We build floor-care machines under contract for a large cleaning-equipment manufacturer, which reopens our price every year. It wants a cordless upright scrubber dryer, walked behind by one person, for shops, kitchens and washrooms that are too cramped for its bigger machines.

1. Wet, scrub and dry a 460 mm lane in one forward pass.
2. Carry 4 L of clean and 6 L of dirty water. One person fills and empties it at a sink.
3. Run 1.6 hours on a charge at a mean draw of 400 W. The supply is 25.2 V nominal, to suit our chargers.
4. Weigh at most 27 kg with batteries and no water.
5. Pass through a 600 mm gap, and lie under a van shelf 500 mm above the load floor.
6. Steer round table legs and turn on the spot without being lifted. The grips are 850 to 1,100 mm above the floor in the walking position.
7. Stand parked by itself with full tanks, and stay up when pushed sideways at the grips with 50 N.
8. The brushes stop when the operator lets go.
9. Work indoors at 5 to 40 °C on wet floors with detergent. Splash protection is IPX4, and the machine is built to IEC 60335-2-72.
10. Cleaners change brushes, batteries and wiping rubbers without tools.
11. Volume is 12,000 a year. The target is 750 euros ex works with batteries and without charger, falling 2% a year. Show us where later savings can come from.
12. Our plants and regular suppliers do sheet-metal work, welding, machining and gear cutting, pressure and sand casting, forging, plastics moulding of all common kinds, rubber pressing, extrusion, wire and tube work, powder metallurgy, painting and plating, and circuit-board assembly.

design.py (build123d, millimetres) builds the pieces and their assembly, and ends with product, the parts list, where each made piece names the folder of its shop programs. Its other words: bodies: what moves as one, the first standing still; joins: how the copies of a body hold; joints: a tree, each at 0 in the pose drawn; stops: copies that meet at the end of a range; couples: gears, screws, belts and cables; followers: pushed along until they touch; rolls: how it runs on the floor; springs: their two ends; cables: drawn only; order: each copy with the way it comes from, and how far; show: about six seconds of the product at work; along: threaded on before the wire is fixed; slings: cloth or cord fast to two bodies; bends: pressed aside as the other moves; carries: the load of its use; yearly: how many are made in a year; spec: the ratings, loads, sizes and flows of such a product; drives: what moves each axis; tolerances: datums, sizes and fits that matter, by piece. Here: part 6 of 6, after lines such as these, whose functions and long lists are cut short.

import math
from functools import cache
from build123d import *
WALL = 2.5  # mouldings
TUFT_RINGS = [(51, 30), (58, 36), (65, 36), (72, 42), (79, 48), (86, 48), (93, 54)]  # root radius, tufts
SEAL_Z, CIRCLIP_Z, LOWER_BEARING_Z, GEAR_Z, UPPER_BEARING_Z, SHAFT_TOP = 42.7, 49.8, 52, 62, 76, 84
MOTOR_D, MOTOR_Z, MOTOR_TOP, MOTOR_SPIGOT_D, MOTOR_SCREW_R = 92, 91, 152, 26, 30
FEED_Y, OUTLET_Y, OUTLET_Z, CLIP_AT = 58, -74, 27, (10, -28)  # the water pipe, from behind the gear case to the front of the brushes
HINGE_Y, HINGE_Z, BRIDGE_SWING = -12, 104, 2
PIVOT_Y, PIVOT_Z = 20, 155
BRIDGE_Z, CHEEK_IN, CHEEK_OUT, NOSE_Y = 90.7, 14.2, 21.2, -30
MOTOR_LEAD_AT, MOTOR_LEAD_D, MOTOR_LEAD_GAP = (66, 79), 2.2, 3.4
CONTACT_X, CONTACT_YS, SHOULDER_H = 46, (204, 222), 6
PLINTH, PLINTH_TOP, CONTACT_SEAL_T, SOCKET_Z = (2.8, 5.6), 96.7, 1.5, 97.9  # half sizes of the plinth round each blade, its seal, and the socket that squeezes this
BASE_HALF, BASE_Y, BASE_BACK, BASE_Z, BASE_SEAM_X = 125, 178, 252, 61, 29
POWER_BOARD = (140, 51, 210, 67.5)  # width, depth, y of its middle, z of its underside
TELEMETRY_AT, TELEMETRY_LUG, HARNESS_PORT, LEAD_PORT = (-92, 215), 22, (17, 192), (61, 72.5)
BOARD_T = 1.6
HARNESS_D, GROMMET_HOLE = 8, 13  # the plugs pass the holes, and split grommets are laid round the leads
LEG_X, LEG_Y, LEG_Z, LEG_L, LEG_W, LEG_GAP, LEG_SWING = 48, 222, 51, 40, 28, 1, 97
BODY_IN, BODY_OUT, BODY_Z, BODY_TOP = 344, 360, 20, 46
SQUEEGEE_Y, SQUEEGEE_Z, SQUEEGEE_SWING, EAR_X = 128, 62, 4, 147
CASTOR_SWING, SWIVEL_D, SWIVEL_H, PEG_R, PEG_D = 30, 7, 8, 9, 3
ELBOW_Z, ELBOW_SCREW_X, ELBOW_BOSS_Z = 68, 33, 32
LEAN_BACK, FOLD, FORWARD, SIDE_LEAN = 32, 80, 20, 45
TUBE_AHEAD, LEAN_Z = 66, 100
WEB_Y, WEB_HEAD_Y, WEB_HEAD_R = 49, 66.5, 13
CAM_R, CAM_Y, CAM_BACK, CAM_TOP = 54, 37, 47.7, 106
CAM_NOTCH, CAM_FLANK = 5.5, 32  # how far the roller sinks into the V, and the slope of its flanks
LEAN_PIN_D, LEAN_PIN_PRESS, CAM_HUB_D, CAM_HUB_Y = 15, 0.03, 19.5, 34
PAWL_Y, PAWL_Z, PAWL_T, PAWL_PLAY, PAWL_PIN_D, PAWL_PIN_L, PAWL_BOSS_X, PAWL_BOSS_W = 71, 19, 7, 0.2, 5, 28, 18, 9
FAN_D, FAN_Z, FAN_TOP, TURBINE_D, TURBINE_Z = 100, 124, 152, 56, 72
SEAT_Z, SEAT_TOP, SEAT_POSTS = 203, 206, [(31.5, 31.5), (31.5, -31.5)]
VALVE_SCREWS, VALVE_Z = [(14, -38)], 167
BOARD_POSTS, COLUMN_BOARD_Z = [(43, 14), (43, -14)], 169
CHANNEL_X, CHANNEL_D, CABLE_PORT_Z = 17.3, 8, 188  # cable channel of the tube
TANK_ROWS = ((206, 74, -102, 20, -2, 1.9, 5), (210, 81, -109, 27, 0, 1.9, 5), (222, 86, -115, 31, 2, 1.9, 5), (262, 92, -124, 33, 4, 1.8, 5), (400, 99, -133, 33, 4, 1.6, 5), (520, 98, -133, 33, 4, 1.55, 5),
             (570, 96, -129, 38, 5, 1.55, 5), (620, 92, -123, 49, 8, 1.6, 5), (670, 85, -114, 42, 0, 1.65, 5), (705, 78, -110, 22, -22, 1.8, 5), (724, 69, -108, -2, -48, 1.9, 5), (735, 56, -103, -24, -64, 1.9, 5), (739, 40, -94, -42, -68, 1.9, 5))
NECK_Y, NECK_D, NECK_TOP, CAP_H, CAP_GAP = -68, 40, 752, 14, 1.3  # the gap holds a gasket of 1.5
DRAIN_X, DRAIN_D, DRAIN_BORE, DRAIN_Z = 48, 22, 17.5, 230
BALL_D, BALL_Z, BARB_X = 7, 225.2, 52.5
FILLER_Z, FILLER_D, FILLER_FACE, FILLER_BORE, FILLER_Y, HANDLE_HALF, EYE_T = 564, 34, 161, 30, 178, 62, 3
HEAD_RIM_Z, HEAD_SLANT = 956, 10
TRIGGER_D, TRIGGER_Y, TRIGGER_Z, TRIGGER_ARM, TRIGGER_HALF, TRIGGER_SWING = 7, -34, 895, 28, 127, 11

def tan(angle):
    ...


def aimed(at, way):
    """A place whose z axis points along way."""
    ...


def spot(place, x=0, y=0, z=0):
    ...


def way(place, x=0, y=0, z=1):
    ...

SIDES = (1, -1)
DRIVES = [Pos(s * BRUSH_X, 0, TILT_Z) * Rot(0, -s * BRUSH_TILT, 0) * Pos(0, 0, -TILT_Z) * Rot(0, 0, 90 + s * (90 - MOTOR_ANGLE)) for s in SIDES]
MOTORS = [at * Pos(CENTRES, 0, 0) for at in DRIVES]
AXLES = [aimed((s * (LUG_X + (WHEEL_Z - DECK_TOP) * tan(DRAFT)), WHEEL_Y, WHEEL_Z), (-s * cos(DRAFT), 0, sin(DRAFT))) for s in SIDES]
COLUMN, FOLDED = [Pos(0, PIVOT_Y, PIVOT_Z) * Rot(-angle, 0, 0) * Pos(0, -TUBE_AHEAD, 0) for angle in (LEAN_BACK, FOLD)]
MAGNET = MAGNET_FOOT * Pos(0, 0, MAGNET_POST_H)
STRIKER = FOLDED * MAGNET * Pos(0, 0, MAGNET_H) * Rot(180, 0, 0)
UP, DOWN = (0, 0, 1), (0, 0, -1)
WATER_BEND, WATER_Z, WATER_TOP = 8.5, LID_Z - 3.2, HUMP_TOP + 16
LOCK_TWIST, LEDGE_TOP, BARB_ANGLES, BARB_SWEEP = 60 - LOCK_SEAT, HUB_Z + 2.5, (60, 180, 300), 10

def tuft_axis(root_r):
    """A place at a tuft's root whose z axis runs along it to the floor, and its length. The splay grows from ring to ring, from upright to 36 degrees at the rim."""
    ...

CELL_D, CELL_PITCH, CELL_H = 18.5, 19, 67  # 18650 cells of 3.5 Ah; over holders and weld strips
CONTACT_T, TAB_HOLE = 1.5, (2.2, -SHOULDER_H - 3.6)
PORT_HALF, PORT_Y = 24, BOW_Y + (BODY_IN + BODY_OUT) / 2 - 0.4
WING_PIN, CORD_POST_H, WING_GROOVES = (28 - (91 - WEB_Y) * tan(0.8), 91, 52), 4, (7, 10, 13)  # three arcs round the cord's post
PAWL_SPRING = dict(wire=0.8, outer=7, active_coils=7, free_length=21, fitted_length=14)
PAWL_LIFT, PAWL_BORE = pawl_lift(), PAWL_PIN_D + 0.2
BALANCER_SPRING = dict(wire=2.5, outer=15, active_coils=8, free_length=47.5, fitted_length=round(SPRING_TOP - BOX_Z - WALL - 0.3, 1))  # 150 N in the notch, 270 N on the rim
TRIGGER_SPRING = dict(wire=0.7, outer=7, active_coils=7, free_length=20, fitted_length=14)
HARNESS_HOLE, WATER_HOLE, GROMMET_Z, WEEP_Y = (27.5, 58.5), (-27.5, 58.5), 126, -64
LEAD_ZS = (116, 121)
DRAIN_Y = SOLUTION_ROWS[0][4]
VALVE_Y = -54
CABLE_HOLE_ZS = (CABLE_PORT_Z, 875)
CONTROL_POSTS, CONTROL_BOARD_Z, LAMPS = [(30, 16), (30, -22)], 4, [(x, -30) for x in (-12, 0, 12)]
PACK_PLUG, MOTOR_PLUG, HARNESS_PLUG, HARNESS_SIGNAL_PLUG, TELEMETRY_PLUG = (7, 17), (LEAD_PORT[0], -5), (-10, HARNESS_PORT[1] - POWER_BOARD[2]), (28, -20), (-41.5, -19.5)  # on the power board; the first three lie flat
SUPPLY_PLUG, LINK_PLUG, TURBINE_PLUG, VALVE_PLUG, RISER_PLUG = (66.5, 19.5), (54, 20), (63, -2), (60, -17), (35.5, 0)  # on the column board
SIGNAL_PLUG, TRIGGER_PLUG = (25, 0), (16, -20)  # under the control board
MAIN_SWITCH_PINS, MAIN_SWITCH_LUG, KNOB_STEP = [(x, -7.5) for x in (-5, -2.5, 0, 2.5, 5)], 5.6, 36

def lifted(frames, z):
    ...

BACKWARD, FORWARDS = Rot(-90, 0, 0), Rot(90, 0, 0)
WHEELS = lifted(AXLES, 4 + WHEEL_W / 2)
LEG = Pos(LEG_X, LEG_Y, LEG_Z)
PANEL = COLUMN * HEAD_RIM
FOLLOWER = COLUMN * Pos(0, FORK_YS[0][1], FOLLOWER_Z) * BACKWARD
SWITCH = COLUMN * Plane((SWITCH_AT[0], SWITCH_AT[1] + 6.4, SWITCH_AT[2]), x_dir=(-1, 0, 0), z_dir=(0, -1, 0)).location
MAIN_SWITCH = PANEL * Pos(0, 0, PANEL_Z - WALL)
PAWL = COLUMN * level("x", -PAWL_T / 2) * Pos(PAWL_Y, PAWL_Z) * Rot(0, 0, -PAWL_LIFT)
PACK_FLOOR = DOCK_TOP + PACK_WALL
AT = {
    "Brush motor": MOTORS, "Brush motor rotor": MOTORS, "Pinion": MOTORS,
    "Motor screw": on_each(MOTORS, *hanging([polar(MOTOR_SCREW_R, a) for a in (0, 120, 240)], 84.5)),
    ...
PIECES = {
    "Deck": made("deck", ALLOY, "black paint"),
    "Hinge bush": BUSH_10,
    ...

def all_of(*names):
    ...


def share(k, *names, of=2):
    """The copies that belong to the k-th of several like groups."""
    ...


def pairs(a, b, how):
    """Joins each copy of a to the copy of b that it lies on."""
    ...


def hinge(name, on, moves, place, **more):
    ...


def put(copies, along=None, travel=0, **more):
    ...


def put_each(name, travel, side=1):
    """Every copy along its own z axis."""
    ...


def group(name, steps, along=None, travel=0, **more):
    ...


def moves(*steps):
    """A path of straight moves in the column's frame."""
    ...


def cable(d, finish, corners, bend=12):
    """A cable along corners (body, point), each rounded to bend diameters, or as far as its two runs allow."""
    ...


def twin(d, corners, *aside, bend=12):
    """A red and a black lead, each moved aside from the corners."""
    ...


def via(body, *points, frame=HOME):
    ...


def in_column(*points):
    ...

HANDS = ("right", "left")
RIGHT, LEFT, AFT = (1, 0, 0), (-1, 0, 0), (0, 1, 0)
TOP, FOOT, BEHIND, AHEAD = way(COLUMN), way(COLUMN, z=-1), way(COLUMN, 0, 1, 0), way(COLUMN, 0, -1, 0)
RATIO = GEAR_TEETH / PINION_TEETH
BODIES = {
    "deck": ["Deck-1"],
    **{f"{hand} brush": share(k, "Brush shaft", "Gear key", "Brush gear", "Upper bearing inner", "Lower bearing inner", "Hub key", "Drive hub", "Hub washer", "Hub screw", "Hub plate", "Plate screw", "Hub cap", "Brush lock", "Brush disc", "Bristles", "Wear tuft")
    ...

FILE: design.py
PRESSED = [("Hinge bush", "Deck"), ("Lid dowel", "Deck"), ("Pinion", "Brush motor rotor"), ("Upper bearing inner", "Brush shaft"),
           ("Shaft seal", "Gear lid"), ("Hub cap", "Hub plate"), ("Wheel bearing outer", "Wheel hub"), ("Hinge pin", "Bridge"), ("Pitch pin", "Bridge"), ("Contact blade", "Dock"), ("Contact seal", "Contact blade"), ("Leg pin", "Dock base"), ("Leg knob", "Leg pin"), ("Support axle", "Support leg"), ("Blade nut", "Thumb nut"),
           ("Squeegee axle", "Wheel fork"), ("Release lever", "Squeegee pin"), ("Joint hose", "Suction elbow"), ("Pitch bush", "Joint web"), ("Lean bush", "Joint web"), ("Pawl pin", "Joint web"), ("Lean pin", "Cam disc"), ("Follower pin", "Balancer slider"), ("Turbine band", "Turbine"), ("Cooling duct", "Turbine"), ("Lower mount", "Turbine"), ("Lead seal", "Bowl"),
           ("Cable sleeve", "Support tube"), ("Outlet seal", "Seat plate"), ("Seat seal", "Seat plate"), ("Column hose", "Bowl"), ("Hose cuff", "Column hose"), ("Hose cuff", "Inlet elbow"), ("Tank collar", "Port seal"), ("Air pipe", "Port seal"), ("Lid seal", "Air pipe"), ("Lid seal", "Tank collar"), ("Air filter", "Float cage"),
           ("Plug pin", "Support tube"), ("Strainer", "Outlet body"), ("Outlet body", "Outlet seal"), ("Vent valve", "Filler cap"), ("Drain gasket", "Drain cap"), ("Filler gasket", "Filler cap"), ("Mode knob", "Main switch shaft"), ("Grip", "Handlebar"), ("End cap", "Handlebar"),
           ("Bristles", "Brush disc"), ("Wear tuft", "Brush disc"),  # each tuft is driven into its hole with a staple
           ("Roller insert", "Rear strip"), ("Seat insert", "Motor lid"),  # set hot
           ("Inlet elbow", "Support tube"), ("Tank handle", "Filler neck")]  # the latch block's rib backs the one, and the neck's flange the other
WELDED = [("Pack catch", "Dock"), ("Pack latch", "Dock"), ("Tank collar", "Recovery tank"), ("Float cage", "Air pipe"), ("Filler neck", "Solution tank"), ("Outlet body", "Solution tank")]  # by heat, ultrasound or spinning
SNAPPED = [("Circlip", "Gear lid"), ("Brush lock", "Brush disc"), ("Brush lock", "Hub plate"), ("Lead grommet", "Dock base"), ("Solution tank", "Tank bracket"), ("Tank collar", "Tank latch")]
GLUED = [("Duct plug", "Support tube"), ("Port seal", "Support tube"), ("Head rim", "Head bezel"), ("Panel foil", "Head bezel"),  # with sealant; the foil by its own adhesive
         ("Lower bearing inner", "Brush shaft")]  # anaerobic retaining compound of medium strength keeps the ring from creeping; the shaft's collar takes its thrust
JOINS = [
    *[join for how, listed in (("press", PRESSED), ("weld", WELDED), ("snap", SNAPPED), ("glue", GLUED)) for a, b in listed for join in pairs(a, b, how)],
    *pairs("Tyre", "Wheel hub", "overmould"), *pairs("Main switch", "Control board", "solder"), *pairs("Water pipe", "Pipe clip", "clamp"), ["Harness grommet-1", "Dock-1", "snap"], ["Harness grommet-2", "Bowl-1", "snap"],
    *[join for k, hand in enumerate(HANDS) for base in [f"{hand.title()} pack base-1"] for join in (
        [f"{hand.title()} pack shell-1", base, "weld"], *[[copy, base, "glue"] for copy in share(k, "Cell block", "Pack socket")], *[[base, leaf, "snap"] for leaf in share(k, "Pack catch", "Pack latch")])],
]

JOINTS = [
    *[hinge(f"{hand} brush", "deck", f"{hand} brush", at) for hand, at in zip(HANDS, lifted(DRIVES, UPPER_BEARING_Z + 4))],
    *[hinge(f"{hand} rotor", "deck", f"{hand} rotor", at) for hand, at in zip(HANDS, lifted(MOTORS, MOTOR_Z + 20))],
    *[hinge(f"{hand} wheel", "deck", f"{hand} wheel", at) for hand, at in zip(HANDS, WHEELS)],
    hinge("bridge", "deck", "bridge", aimed((0, HINGE_Y, HINGE_Z), RIGHT), range=[-BRIDGE_SWING, BRIDGE_SWING], holds_by="load"),
    hinge("squeegee", "bridge", "squeegee", aimed((0, SQUEEGEE_Y, SQUEEGEE_Z), RIGHT), range=[-SQUEEGEE_SWING, 0], holds_by="load"),
    *[hinge(f"castor {k + 1}", "squeegee", f"castor {k + 1}", at, range=[-CASTOR_SWING, CASTOR_SWING], holds_by="load") for k, at in enumerate(lifted(AT["Swivel sleeve"], SWIVEL_H / 2))],
    *[hinge(f"squeegee wheel {k + 1}", f"castor {k + 1}", f"squeegee wheel {k + 1}", at) for k, at in enumerate(AT["Squeegee wheel"])],
    *[hinge(f"{hand} wall roller", "squeegee", f"{hand} wall roller", at) for hand, at in zip(HANDS, AT["Wall roller"])],
    hinge("support leg", "bridge", "support leg", LEG * BACKWARD, range=[0, LEG_SWING], holds_by=["Friction ring-1", "Support leg-1"], after={"bridge": BRIDGE_SWING}),
    hinge("support wheel", "support leg", "support wheel", AT["Support wheel"][0]),
    hinge("pitch", "bridge", "web", aimed((0, PIVOT_Y, PIVOT_Z), LEFT), range=[-LEAN_BACK - FORWARD, FOLD - LEAN_BACK], holds_by="hand"),  # folded, the magnet holds it
    hinge("lean", "web", "column", COLUMN * Pos(0, WEB_Y, LEAN_Z) * BACKWARD, range=[-SIDE_LEAN, SIDE_LEAN], holds_by="hand"),  # at both ends of the pitch, the park pawl locks it
    hinge("park lock", "web", "pawl", PAWL * Pos(0, 0, PAWL_T / 2), range=[-0.5, PAWL_LIFT]),
    dict(name="balancer", type="slide", on="web", moves="balancer", at=spot(FOLLOWER), axis=TOP, range=[-CAM_NOTCH - 0.5, 0.3]),
    hinge("cam roller", "balancer", "cam roller", FOLLOWER),
    hinge("turbine", "column", "turbine rotor", COLUMN * Pos(0, 0, FAN_Z)),
    hinge("trigger", "column", "trigger", AT["Trigger"][0] * aimed((0, 0, 0), RIGHT), range=[0, TRIGGER_SWING]),
    dict(name="plunger", type="slide", on="column", moves="plunger", at=spot(SWITCH, -2.5, 8.9, 3.2), axis=way(SWITCH, 0, -1, 0), range=[0, 1.2]),
    hinge("mode knob", "column", "knob", MAIN_SWITCH, range=[0, 3 * KNOB_STEP], holds_by=["Main switch-1", "Main switch shaft-1"]),
]
STOPPED_BY = {"bridge": [["Bridge-1", "Deck-1"]] * 2, "squeegee": [["Squeegee body-1", "Bridge-1"]] * 2, "support leg": [["Support leg-1", "Dock base-1"]] * 2, "pitch": [["Joint web-1", "Bridge-1"], ["Magnet-1", "Striker-1"]], "lean": [["Cam disc-1", "Joint web-1"]] * 2,
              "trigger": [["Trigger-1", "Head front-1"]] * 2, **{f"castor {k + 1}": [[copy, "Rear strip-1"]] * 2 for k, copy in enumerate(all_of("Wheel fork"))}}


def wheel_steps(k):
    inward, out = way(AXLES[k]), way(AXLES[k], z=-1)
    rings = list(zip(share(k, "Wheel bearing inner"), share(k, "Wheel bearing outer")))
    return [*group(f"{HANDS[k]} wheel", [put(share(k, "Wheel hub")), put(share(k, "Tyre"), inward, 30), put(list(rings[0]), out, 10), put(share(k, "Bearing spacer"), inward, 20), put(list(rings[1]), inward, 10),
                                         put(share(k, "Wheel axle"), inward, 30), put(share(k, "Wheel spacer"), out, 6)], inward, 60), put(share(k, "Axle screw"), out, 20)]


def motor_steps(k):
    up, down = way(DRIVES[k]), way(DRIVES[k], z=-1)
    return [*group(f"{HANDS[k]} motor", [put(share(k, "Brush motor", "Brush motor rotor")), put(share(k, "Pinion"), down, 20), put(share(k, "Motor cap"), up, 15), put(share(k, "Cap screw"), up, 25)], up, 130),
            put(share(k, "Motor screw"), down, 70),
            *group(f"{HANDS[k]} shaft", [put(share(k, "Brush shaft")), put(share(k, "Gear key"), way(DRIVES[k], 1, 0, 0), 8), put(share(k, "Brush gear"), up, 30),
                                         put(share(k, "Upper bearing inner", "Upper bearing outer"), up, 15)], down, 50)]


def hub_steps(k):
    down = way(DRIVES[k], z=-1)
    return [put(share(k, "Lower bearing inner", "Lower bearing outer"), down, 40), put(share(k, "Wave washer"), down, 30), put(share(k, "Circlip"), down, 30), put(share(k, "Shaft seal"), down, 30), put(share(k, "Hub key"), way(DRIVES[k], 1, 0, 0), 10),
            *[put(share(k, name), down, 20) for name in ("Drive hub", "Hub washer", "Hub screw", "Hub plate", "Plate screw", "Hub cap")]]


def brush_steps(k):
    up, down = way(DRIVES[k]), way(DRIVES[k], z=-1)
    return group(f"{HANDS[k]} brush", [put(share(k, "Brush disc")), put(share(k, "Brush lock"), up, 20), put(share(k, "Wear tuft"), way(AT["Wear tuft"][k] * tuft_axis(TUFT_RINGS[-1][0])[0]), 10), put(share(k, "Bristles"), down, 30)], down, 30,
                 turn={"at": spot(DRIVES[k]), "axis": up, "angle": -SIDES[k] * LOCK_TWIST})


def pack_steps(k):
    hand = HANDS[k].title()
    return group(f"{HANDS[k]} pack", [put(f"{hand} pack base"), put(share(k, "Pack socket"), UP, 40), put(share(k, "Cell block"), UP, 40), put(f"{hand} pack shell", UP, 50), put(share(k, "Pack screw"), DOWN, 30)], path=[[0, 0, 22], [180 * SIDES[k], 0, 0]])


WEB_STEPS = [
    put("Joint web"), *put_each("Pitch bush", 25), *put_each("Lean bush", 15), put("Pawl spring", BEHIND, 50), put("Park pawl", BEHIND, 50), put("Pawl pin", LEFT, 35),
    *group("balancer", [put("Balancer box"), *group("slider", [put("Balancer slider"), put("Cam follower ring", TOP, 15), put("Follower pin", AHEAD, 25), put("Balancer spring", FOOT, 30)], BEHIND, 30)], AHEAD, 40),
    put("Box screw", BEHIND, 60)]
BASE_STEPS = [
    put("Dock base"), *put_each("Lead grommet", 10), put("Power board", UP, 30), put("Telemetry module", UP, 30), put("Power board screw", UP, 30),
    *group("leg", [put("Support leg"), put("Support wheel", RIGHT, 35), put("Support axle", DOWN, 25)], DOWN, 25), put("Friction ring", DOWN, 20), put("Leg pin", AFT, 60), put("Leg knob", AFT, 15)]
SQUEEGEE_STEPS = [
    put("Squeegee body"), put("Suction elbow", UP, 40), put("Elbow screw", UP, 45), put("Front blade", DOWN, 50), put("Rear blade", DOWN, 50), put("Front strip", DOWN, 50),
    *group("rear strip", [put("Rear strip"), put("Roller insert", UP, 15), put("Wall roller", UP, 15), put("Roller screw", UP, 25),
                          *[step for k in range(3) for step in group(f"castor {k + 1}", [put(share(k, "Wheel fork", of=3)), put(share(k, "Squeegee wheel", of=3), DOWN, 40), put(share(k, "Squeegee axle", of=3), RIGHT, 25)], UP, 50)],
                          put("Swivel sleeve", UP, 10), put("Fork washer", UP, 10), put("Fork screw", UP, 25), put("Fork nut", DOWN, 50)], AFT, 60),
    *put_each("Blade bolt", 45), *put_each("Tip bolt", 45),
    *[step for k, at in enumerate(AT["Thumb nut"]) for step in group(f"thumb nut {k + 1}", [put([f"Thumb nut-{k + 1}"]), put([f"Blade nut-{k + 1}"], way(at), 10)], way(at), 20)]]
LID_STEPS = [
    put("Motor lid"), put("Seat insert", TOP, 12), *group("tube", [put("Support tube"), put("Plug pin", AHEAD, 50), put("Duct plug", TOP, 290)], TOP, 50), *put_each("Socket screw", 50), put(["Cable sleeve-1"], RIGHT, 10)]
HEAD_STEPS = [
    put("Head front"), put("Trigger", BEHIND, 45), put("Trigger washer", BEHIND, 40), put("Trigger screw", BEHIND, 45), put(all_of("Trigger switch", "Switch plunger"), BEHIND, 35), put("Switch screw", BEHIND, 40), put("Trigger spring", BEHIND, 35)]
PANEL_STEPS = [
    put("Head bezel"), put("Head rim", way(PANEL, z=-1), 20), *group("controls", [put("Control board"), put(all_of("Main switch", "Main switch shaft"), way(PANEL), 15), put("Switch seal", way(PANEL), 20)], way(PANEL, z=-1), 30), put("Control board screw", way(PANEL, z=-1), 15), put("Panel foil", way(PANEL), 20), put("Mode knob", way(PANEL), 20)]
COLUMN_STEPS = [
    put("Bowl"), put(["Harness grommet-2"], TOP, 150),
    *group("cam", [put("Cam disc"), put("Lean pin", AHEAD, 40)], BEHIND, 90), put("Cam plate", path=moves((0, 0.2, 19), (0, -2, 200))), put("Cam screw", BEHIND, 90),
    *group("turbine", [put(all_of("Turbine", "Turbine rotor")), put("Cooling duct", FOOT, 85), put("Lower mount", FOOT, 15), put("Turbine band", TOP, 35), put("Upper mount", TOP, 10)], TOP, 230), put("Lead seal", TOP, 170),
    *group("lid", LID_STEPS, TOP, 140), put("Motor lid screw", TOP, 800), put("Column board", TOP, 800), put("Column board screw", TOP, 800), put(all_of("Valve body", "Valve coil"), TOP, 800), put("Valve screw", TOP, 800),
    *group("seat", [put("Seat plate"), put("Seat seal", FOOT, 20)], TOP, 750), put("Seat screw", TOP, 750), put("Outlet seal", TOP, 750),
    put("Magnet plate", way(COLUMN * MAGNET, 0, -1, 0), 80), *[put(name, way(COLUMN * MAGNET), 30) for name in ("Magnet post", "Magnet", "Magnet screw")], put("Tank bracket", TOP, 360), *put_each("Bracket screw", 20),
    *group("inlet", [put("Inlet elbow"), put("Hose cuff", FOOT, 25)], BEHIND, 60), put("Column hose", in_place="threaded"), put("Port seal", AHEAD, 30), put("Tank latch", BEHIND, 70), put("Latch block", BEHIND, 50), put("Latch screw", BEHIND, 70),
    put(["Cable sleeve-2"], RIGHT, 10), put("Handlebar", RIGHT, 190), *group("head", HEAD_STEPS, AHEAD, 70), *group("panel", PANEL_STEPS, way(PANEL), 30), *put_each("Bezel screw", 70),
    put("Head rear", path=moves((0, 1.2, 0), (0, 60, -60 * tan(HEAD_SLANT)))), put(all_of("Long head screw", "Short head screw"), BEHIND, 85), *put_each("Grip", 110), *put_each("End cap", 20)]
# Every screw in a metal thread has a locking patch; the gears run in grease; the knurled pins and inserts are drawn plain
ORDER = [
    put("Deck"), *put_each("Hinge bush", 15), put("Lid dowel", DOWN, 20), put("Bridge", UP, 70), put("Hinge pin", RIGHT, 260),
    *group("web", WEB_STEPS, TOP, 60), put("Pitch pin", RIGHT, 60),
    *motor_steps(0), *motor_steps(1), put("Lid gasket", DOWN, 30), put("Gear lid", DOWN, 45), put("Gear lid screw", DOWN, 30), put("Rating plate", DOWN, 10), put("Rating screw", DOWN, 15),
    *group("water pipe", [put("Water pipe"), put("Pipe clip", in_place="opened")], DOWN, 75), put("Clip washer", DOWN, 10), put("Clip screw", DOWN, 20), *hub_steps(0), *hub_steps(1),
    put("Bumper", DOWN, 50), put("Bumper screw", DOWN, 40), put(all_of("Right guard rail", "Left guard rail"), DOWN, 40), put(all_of("Right splash guard", "Left splash guard"), DOWN, 40), put("Guard washer", DOWN, 30), put("Guard screw", DOWN, 45),
    *wheel_steps(0), *wheel_steps(1),
    *group("dock", [put("Dock"), put("Contact blade", DOWN, 30), put("Contact washer", DOWN, 20), put("Contact screw", DOWN, 20), put("Contact seal", UP, 20), put("Pack catch", UP, 40), put("Pack latch", UP, 40), put(["Harness grommet-1"], UP, 15),
                    put("Striker", way(STRIKER), 10), put("Striker screw", way(STRIKER), 20), put("Striker nut", path=[way(STRIKER, z=-11), [0, 0, -90]]), put("Base gasket", DOWN, 20), *group("dock base", BASE_STEPS, DOWN, 30), put("Base screw", DOWN, 55), put("Handle cover", DOWN, 35), put("Handle screw", DOWN, 45)], path=[[0, 0, 3], [0, 120, 0]]), put("Dock screw", UP, 180), put("Stringer screw", UP, 180),
    put(all_of("Right cover base", "Left cover base"), path=[[0, 0, 30], [0, 63, 0], [0, 0, 150]]),
    *[put(f"{hand.title()} motor cover", path=[[0, 0, 2], [5 * s, 0, 0], [0, 0, 170]]) for hand, s in zip(HANDS, SIDES)], put("Cover screw", UP, 190), *put_each("Cord sleeve", 110), *put_each("Cord screw", 110),
    *group("squeegee", SQUEEGEE_STEPS, DOWN, 90),
    *[step for k, at in enumerate(AT["Squeegee pin"]) for step in group(f"{HANDS[k]} pin", [put(share(k, "Squeegee pin")), put(share(k, "Release lever"), way(at), 12)], path=[way(at, z=22), [0, 0, 12], way(at, z=110)])],
    *group("column", COLUMN_STEPS, AHEAD, 150), put("Lean washer", BEHIND, 100), put("Lean screw", BEHIND, 100), put("Joint hose", in_place="threaded"),
    *group("solution tank", [put("Solution tank"), *group("outlet", [put("Outlet body"), put("Valve ball", TOP, 25), put("Strainer", TOP, 15)], FOOT, 15), put("Tank handle", BEHIND, 20), put("Filler neck", BEHIND, 20),
                             *group("cap", [put("Filler cap"), put("Vent valve", AHEAD, 20), put("Filler gasket", AHEAD, 20)], BEHIND, 20)],
           turn={"at": spot(COLUMN, 0, DRAIN_Y + 2, DRAIN_Z), "axis": LEFT, "angle": 5.4}, path=moves((0, 0.5, 10), (0, 18, 42), (0, 150, 10))),
    *group("recovery tank", [put("Recovery tank"), put("Tank collar", BEHIND, 120),
                             *group("float", [put("Air pipe"), put("Lid seal", AHEAD, 80), put("Float cage", FOOT, 10), put("Float ball", FOOT, 30), put("Air filter", FOOT, 90)], BEHIND, 170),
                             *group("drain cap", [put("Drain cap"), put("Drain gasket", FOOT, 20)], TOP, 20)],
           turn={"at": spot(COLUMN, 0, TANK_ROWS[0][2], SEAT_TOP), "axis": RIGHT, "angle": 1.4}, path=moves((0, -8, 25), (0, -200, 0))),
    *brush_steps(0), *brush_steps(1), *pack_steps(0), *pack_steps(1)]

BOARD_TOP, COLUMN_BOARD_TOP = POWER_BOARD[3] + BOARD_T, COLUMN_BOARD_Z + BOARD_T
RED_LEAD, BLACK_LEAD = "red rubber", "black rubber"


def on_power_board(x, y, z=0):
    return x, POWER_BOARD[2] + y, BOARD_TOP + z


def pack_leads(s):
    """From the protection board to the socket, inside a pack; plus is the rear contact."""
    y, top = sum(CONTACT_YS) / 2, PACK_FLOOR + CELL_H + 1.5
    return twin(2.6, via("bridge", (s * 68.5, y, top), (s * CONTACT_X, y, top), (s * CONTACT_X, y, SOCKET_Z + 14)), (0, 7.5, 0), bend=3.5)


def blade_leads(s):
    """From the blades' eyes, in slack loops, into the pack's XT60 plug. In both bays plus is the rear blade; the right plug has its plus in front, so there the leads cross."""
    eye, (x, y), z = CONTACT_X + CONTACT_T / 2, PACK_PLUG, BRIDGE_Z + TAB_HOLE[1]
    pin = lambda at_x, side: on_power_board(at_x, y + 3.6 * side, 4.1)
    front, rear = CONTACT_YS
    if s > 0:
        plus = [(eye, rear, z), (74, rear, z + 1), (74, rear - 7, z - 5), (56, rear - 7, z - 5), pin(46, -1), pin(x, -1)]
        minus = [(eye, front, z), (56, front, z + 1.5), (82, front, z + 1.5), pin(82, 1), pin(x, 1)]
    else:
        plus = [(eye, rear, z), (74, rear, z), (74, 241, z - 3), on_power_board(58, 31, 4.1), pin(46, 1), pin(x, 1)]
        minus = [(eye, front, z), (68, front, z), pin(68, -1), pin(x, -1)]
    return [cable(2.6, finish, via("bridge", *[(s * p[0], *p[1:]) for p in run])) for run, finish in ((plus, RED_LEAD), (minus, BLACK_LEAD))]


def motor_leads(s):
    (x, y), (port, z) = MOTOR_LEAD_AT, LEAD_PORT
    corners = via("deck", (s * x, 62.5, 122), (s * x, y, 122)) + via("bridge", (s * x, y, 71), (s * port, 152, 71), (s * port, BASE_Y - 8, z), (s * port, BASE_Y + 6, z), on_power_board(s * port, MOTOR_PLUG[1] - 12, 2.6), on_power_board(s * port, MOTOR_PLUG[1] + 5, 2.6))
    return twin(MOTOR_LEAD_D, corners, *[(-s * MOTOR_LEAD_GAP / 2, 0, 0)] * 6, (-s * 2.5, 0, 0))


def harness():
    """The sheathed run over the joint, and the tails that leave its ends for their plugs."""
    (x, y), (port_x, port_y), top = HARNESS_HOLE, HARNESS_PORT, 146
    run = via("bridge", (port_x, port_y, BRIDGE_Z - 4), (port_x, port_y, 136), (21.5, 145, 116), (21.5, 80, 121)) + via("web", (22, 112, 56), frame=COLUMN) + in_column((x, y, 96), (x, y, top))
    below = via("bridge", (port_x, port_y, BRIDGE_Z - 4), on_power_board(port_x + 4, HARNESS_PLUG[1], 2.6), on_power_board(HARNESS_PLUG[0] - 5, HARNESS_PLUG[1], 2.6))
    above = in_column((x, y, top), (x, y, 198), (*SUPPLY_PLUG, 198), (*SUPPLY_PLUG, COLUMN_BOARD_TOP))
    return [cable(HARNESS_D, BLACK_LEAD, run, 3.2), *twin(2.6, below, (0, 1.5, 0), (0, 2.5, 0), bend=3.5), *twin(2.6, above, (1.5, 0, 0), (1.5, 0, 0), (2.5, 0, 0), bend=3.5),
            cable(2, BLACK_LEAD, via("bridge", (port_x + 2, port_y, BRIDGE_Z - 4), on_power_board(*HARNESS_SIGNAL_PLUG, 9), on_power_board(*HARNESS_SIGNAL_PLUG))),
            cable(2, BLACK_LEAD, in_column((x, y - 2.5, top), (x, y - 2.5, 188), (LINK_PLUG[0], 44, 190), (*LINK_PLUG, 190), (*LINK_PLUG, COLUMN_BOARD_TOP)))]

# Rails: 25.2 V (29.4 V charged) from the two packs, 15.9 A in all at work and about 19 A with the turbine at full voltage, each through its blades, an XT60 plug, a 25 A blade fuse and a 30 A relay of its own; a TVS and 100 uF on the power board, and again on the column board.
# 5 V, 9 mA for gate driver, amplifiers, comparator and latch, and 5 V, 30 mA from the column board for the head, each from a regulator that takes 80 V.
# Each relay's coil is fed by its own pack, and returns over the run line through the main switch. With the knob at off both relays are open, and no drive has power; a bay that is empty at switch-on stays dead.
# The trigger switch gates the brush signal in hardware, so letting go stops the brushes whatever the controller does; the controller shuts the valve, and runs the turbine on for 10 s to clear the hose.
# The coil of a third 30 A relay, in the feed of both brush motors, returns through the trigger switch too, so that they stop even if a MOSFET has failed shorted.
# Brush motors, 5.2 A each: a 15 A blade fuse, a MOSFET, a 20 A freewheel diode and a shunt with its amplifier each on the power board. XT30 plugs (15 A, 30 A peak), twin leads of 1.5 mm2.
# The brush signal is pulsed at 16 kHz, 97% at most. At 13 A a comparator clears a latch, which ends that pulse and raises the overload line; after 1 s of that the controller stops the brushes and lights the red lamp.
# Harness over the joint: a 15 A blade fuse; 2 x 2.5 mm2 on XT30 plugs, and 5 x 0.25 mm2 for run line, brush relay, brush signal, overload and data.
# Turbine, 8.7 A (24 A as it starts), pulsed at 16 kHz down to 5.3 A for a mean of 400 W in all: a MOSFET with its driver and a 20 A freewheel diode on the column board, an XT30 plug, 1.5 mm2. Valve, 0.2 A, the 5 V rail and the divider of the charge line: a 0.5 A fuse; the valve has its MOSFET.
# Head: controller, angle switch, lamps and charge gauge, whose last lamp blinks from 23 V; at 21.5 V water and brushes stop, and the turbine runs on.
# Ten cores in the tube's channel, whose crimped contacts are drawn through and then clicked into their plug.
# Telemetry module: from either pack ahead of its relay, through a diode and a 0.5 A fuse, so that it reports while parked; and data. Then the water line to and from the valve, the squeegee's elastic lift cord and the caps' tethers.
# At work the lift cord hangs slack under the bridge, and it comes taut at the column's forward stop
CABLES = [
    *[lead for s in SIDES for lead in (*pack_leads(s), *blade_leads(s), *motor_leads(s))], *harness(),
    cable(2.2, BLACK_LEAD, via("bridge", (TELEMETRY_AT[0] + 14, TELEMETRY_AT[1] - 14, 76), (-68, 196, 85), on_power_board(*TELEMETRY_PLUG, 17), on_power_board(*TELEMETRY_PLUG))),
    *[cable(2.2, finish, in_column((TURBINE_D / 2, 0, z), (66 - 2 * s, 0, z), (75.5, 2 * s, 150), (80.5, TURBINE_PLUG[1] + 2.5 * s, 197), (TURBINE_PLUG[0], TURBINE_PLUG[1] + 2.5 * s, 197), (TURBINE_PLUG[0], TURBINE_PLUG[1] + 2.5 * s, COLUMN_BOARD_TOP)))
      for s, finish, z in zip(SIDES, (RED_LEAD, BLACK_LEAD), reversed(LEAD_ZS))],
    *twin(1.4, in_column((11, VALVE_Y - 18, 187), (32, VALVE_Y - 14, 188), (*VALVE_PLUG, 186), (*VALVE_PLUG, COLUMN_BOARD_TOP)), way(COLUMN, 0, -1, 0), way(COLUMN, 0.5, -0.9, 0), (1, 0, 0)),
    cable(3.6, BLACK_LEAD, in_column((*RISER_PLUG, COLUMN_BOARD_TOP), (*RISER_PLUG, CABLE_PORT_Z - 1.5), (CHANNEL_X - 1.8, 0, CABLE_PORT_Z - 1.5), (CHANNEL_X - 1.8, 0, CABLE_HOLE_ZS[1] + 1.5), (33, 0, CABLE_HOLE_ZS[1] + 1.5), (38, 17, 896), (42, 19, 927))
          + via("column", (*SIGNAL_PLUG, -9), (*SIGNAL_PLUG, CONTROL_BOARD_Z - BOARD_T), frame=PANEL)),
    *[cable(1.2, finish, via("column", (x, -9.3, 3.2), frame=SWITCH) + in_column((to, -22, 921), (to, -22, 933)) + via("column", (TRIGGER_PLUG[0] + pin, TRIGGER_PLUG[1], -8), (TRIGGER_PLUG[0] + pin, TRIGGER_PLUG[1], CONTROL_BOARD_Z - BOARD_T), frame=PANEL))
      for pin, finish, x, to in ((1, RED_LEAD, -8, 39), (-1, "blue rubber", 0.8, 21))],
    cable(6, "clear", in_column((BARB_X, DRAIN_Y, SEAT_Z - 12), (BARB_X, DRAIN_Y, 168), (66, 22, 159), (64, -26, 160), (54, VALVE_Y, VALVE_Z + 10), (29, VALVE_Y, VALVE_Z + 10))),
    cable(6, "clear", in_column((-29, VALVE_Y, VALVE_Z + 10), (-54, VALVE_Y, VALVE_Z + 10), (-70, -10, 168), (-64, 44, 168), (*WATER_HOLE, 164), (*WATER_HOLE, 96))
          + via("web", (-22, 112, 56), frame=COLUMN) + via("deck", (0, FEED_Y, 134), (0, FEED_Y, WATER_TOP)), 3.6),
    cable(2, BLACK_LEAD, via("web", (WING_PIN[0] + CORD_POST_H / 2, WING_PIN[1] + 4.5, WING_PIN[2]), frame=COLUMN) + via("bridge", (28.5, 76, 150), (26.4, 78, 100), (26.4, 80, 78), (33, 116, 70))
          + via("squeegee", (36, 118, 38), (36, 139, 38), (34, 140, 55), (ELBOW_SCREW_X, PORT_Y - 5, BODY_TOP + WALL + 1.2))),
    cable(3, BLACK_LEAD, in_column((-4, NECK_Y, NECK_TOP + CAP_GAP + WALL + 1.6), (-50, NECK_Y - 6, 772), (-52, NECK_Y - 8, 744), (-24, NECK_Y - 6, 741))),
    cable(2, BLACK_LEAD, in_column((-4, FILLER_Y + WALL + 1.2, FILLER_Z), (-30, FILLER_Y + 8, FILLER_Z + 14), (-34, FILLER_FACE, FILLER_Z + 16), (-19, FILLER_FACE - 3, FILLER_Z + 10))),
]

product = {
    "name": "Cordless upright twin-disc scrubber dryer",
    "yearly": 12000,
    "pieces": PIECES,
    "bodies": BODIES,
    "joins": JOINS,
    "joints": JOINTS,
    "stops": [{"joint": joint["name"], "at": end, "between": between} for joint in JOINTS if joint["name"] in STOPPED_BY for end, between in zip(joint["range"], STOPPED_BY[joint["name"]])],
    "couples": [{"follows": f"{hand} rotor", "drive": f"{hand} brush", "ratio": -RATIO, "between": share(k, "Pinion", "Brush gear")} for k, hand in enumerate(HANDS)],
    "followers": [{"joint": "balancer", "between": ["Cam follower ring-1", "Cam disc-1"], "toward": 1}, {"joint": "plunger", "between": ["Switch plunger-1", "Trigger-1"], "toward": -1},
                  {"joint": "park lock", "between": ["Park pawl-1", "Bridge-1"], "toward": 1}],
    "springs": [{"copy": "Balancer spring-1", "from": ["web", spot(AT["Balancer spring"][0])], "to": ["balancer", spot(AT["Balancer spring"][0], z=BALANCER_SPRING["fitted_length"])]},
                {"copy": "Pawl spring-1", "from": ["pawl", spot(AT["Pawl spring"][0])], "to": ["web", spot(AT["Pawl spring"][0], z=PAWL_SPRING["fitted_length"])]},
                {"copy": "Trigger spring-1", "from": ["trigger", spot(AT["Trigger spring"][0])], "to": ["column", spot(AT["Trigger spring"][0], z=TRIGGER_SPRING["fitted_length"])]}],
    "slings": [["Joint hose-1", "squeegee", "column"]],
    "bends": [["Joint hose-1", "Joint web-1"]],
    "drives": [*[{"joint": f"{hand} brush", "by": share(k, "Brush motor", "Brush motor rotor"), "rated": 3.3, "peak": 8, "speed": 2100} for k, hand in enumerate(HANDS)],
               {"joint": "turbine", "by": ["Turbine-1", "Turbine rotor-1"], "rated": 0.09, "peak": 0.25, "speed": 108000}],
    "rolls": {"along": [0, -1, 0], "wheels": [[f"squeegee wheel {k + 1}", copy] for k, copy in enumerate(all_of("Squeegee wheel"))]},  # most of its weight glides on the turning brushes
    "carries": [{"on": ["Seat plate-1"], "newtons": 100}],  # 10 litres in the two tanks
    "tolerances": {"Lean pin": {"features": [{"at": [(LEAN_PIN_D + LEAN_PIN_PRESS) / 2, 0, CAM_Y], "size": "js6"}]}},  # 15 r6, in the cam disc's H7
    "cables": CABLES,
    "order": ORDER,
    "show": [{"move": {"mode knob": 2 * KNOB_STEP}, "seconds": 0.4}, {"move": {"trigger": TRIGGER_SWING}, "seconds": 0.3},
             {"move": {"right brush": -540, "left brush": 540, "turbine": 1080, "pitch": 15, "lean": 25, "roll": 150}, "seconds": 1.5},
             {"move": {"right brush": -1260, "left brush": 1260, "turbine": 2520, "pitch": 5, "lean": -25, "roll": 400}, "seconds": 2},
             {"move": {"right brush": -1800, "left brush": 1800, "turbine": 3600, "pitch": -LEAN_BACK, "lean": 0, "roll": 500}, "seconds": 1.5},
             {"move": {"trigger": 0, "pitch": 0, "mode knob": 0}, "seconds": 1}],
    "spec": {"grams": 23900, "volts": 25.2, "watts": 400, "run_hours": 1.6,
             "flows": [{"of": "air", "in": [0, PORT_Y, BODY_TOP - 2], "out": spot(COLUMN, 0, 0, FAN_TOP + 4), "bore": 16}]},
}
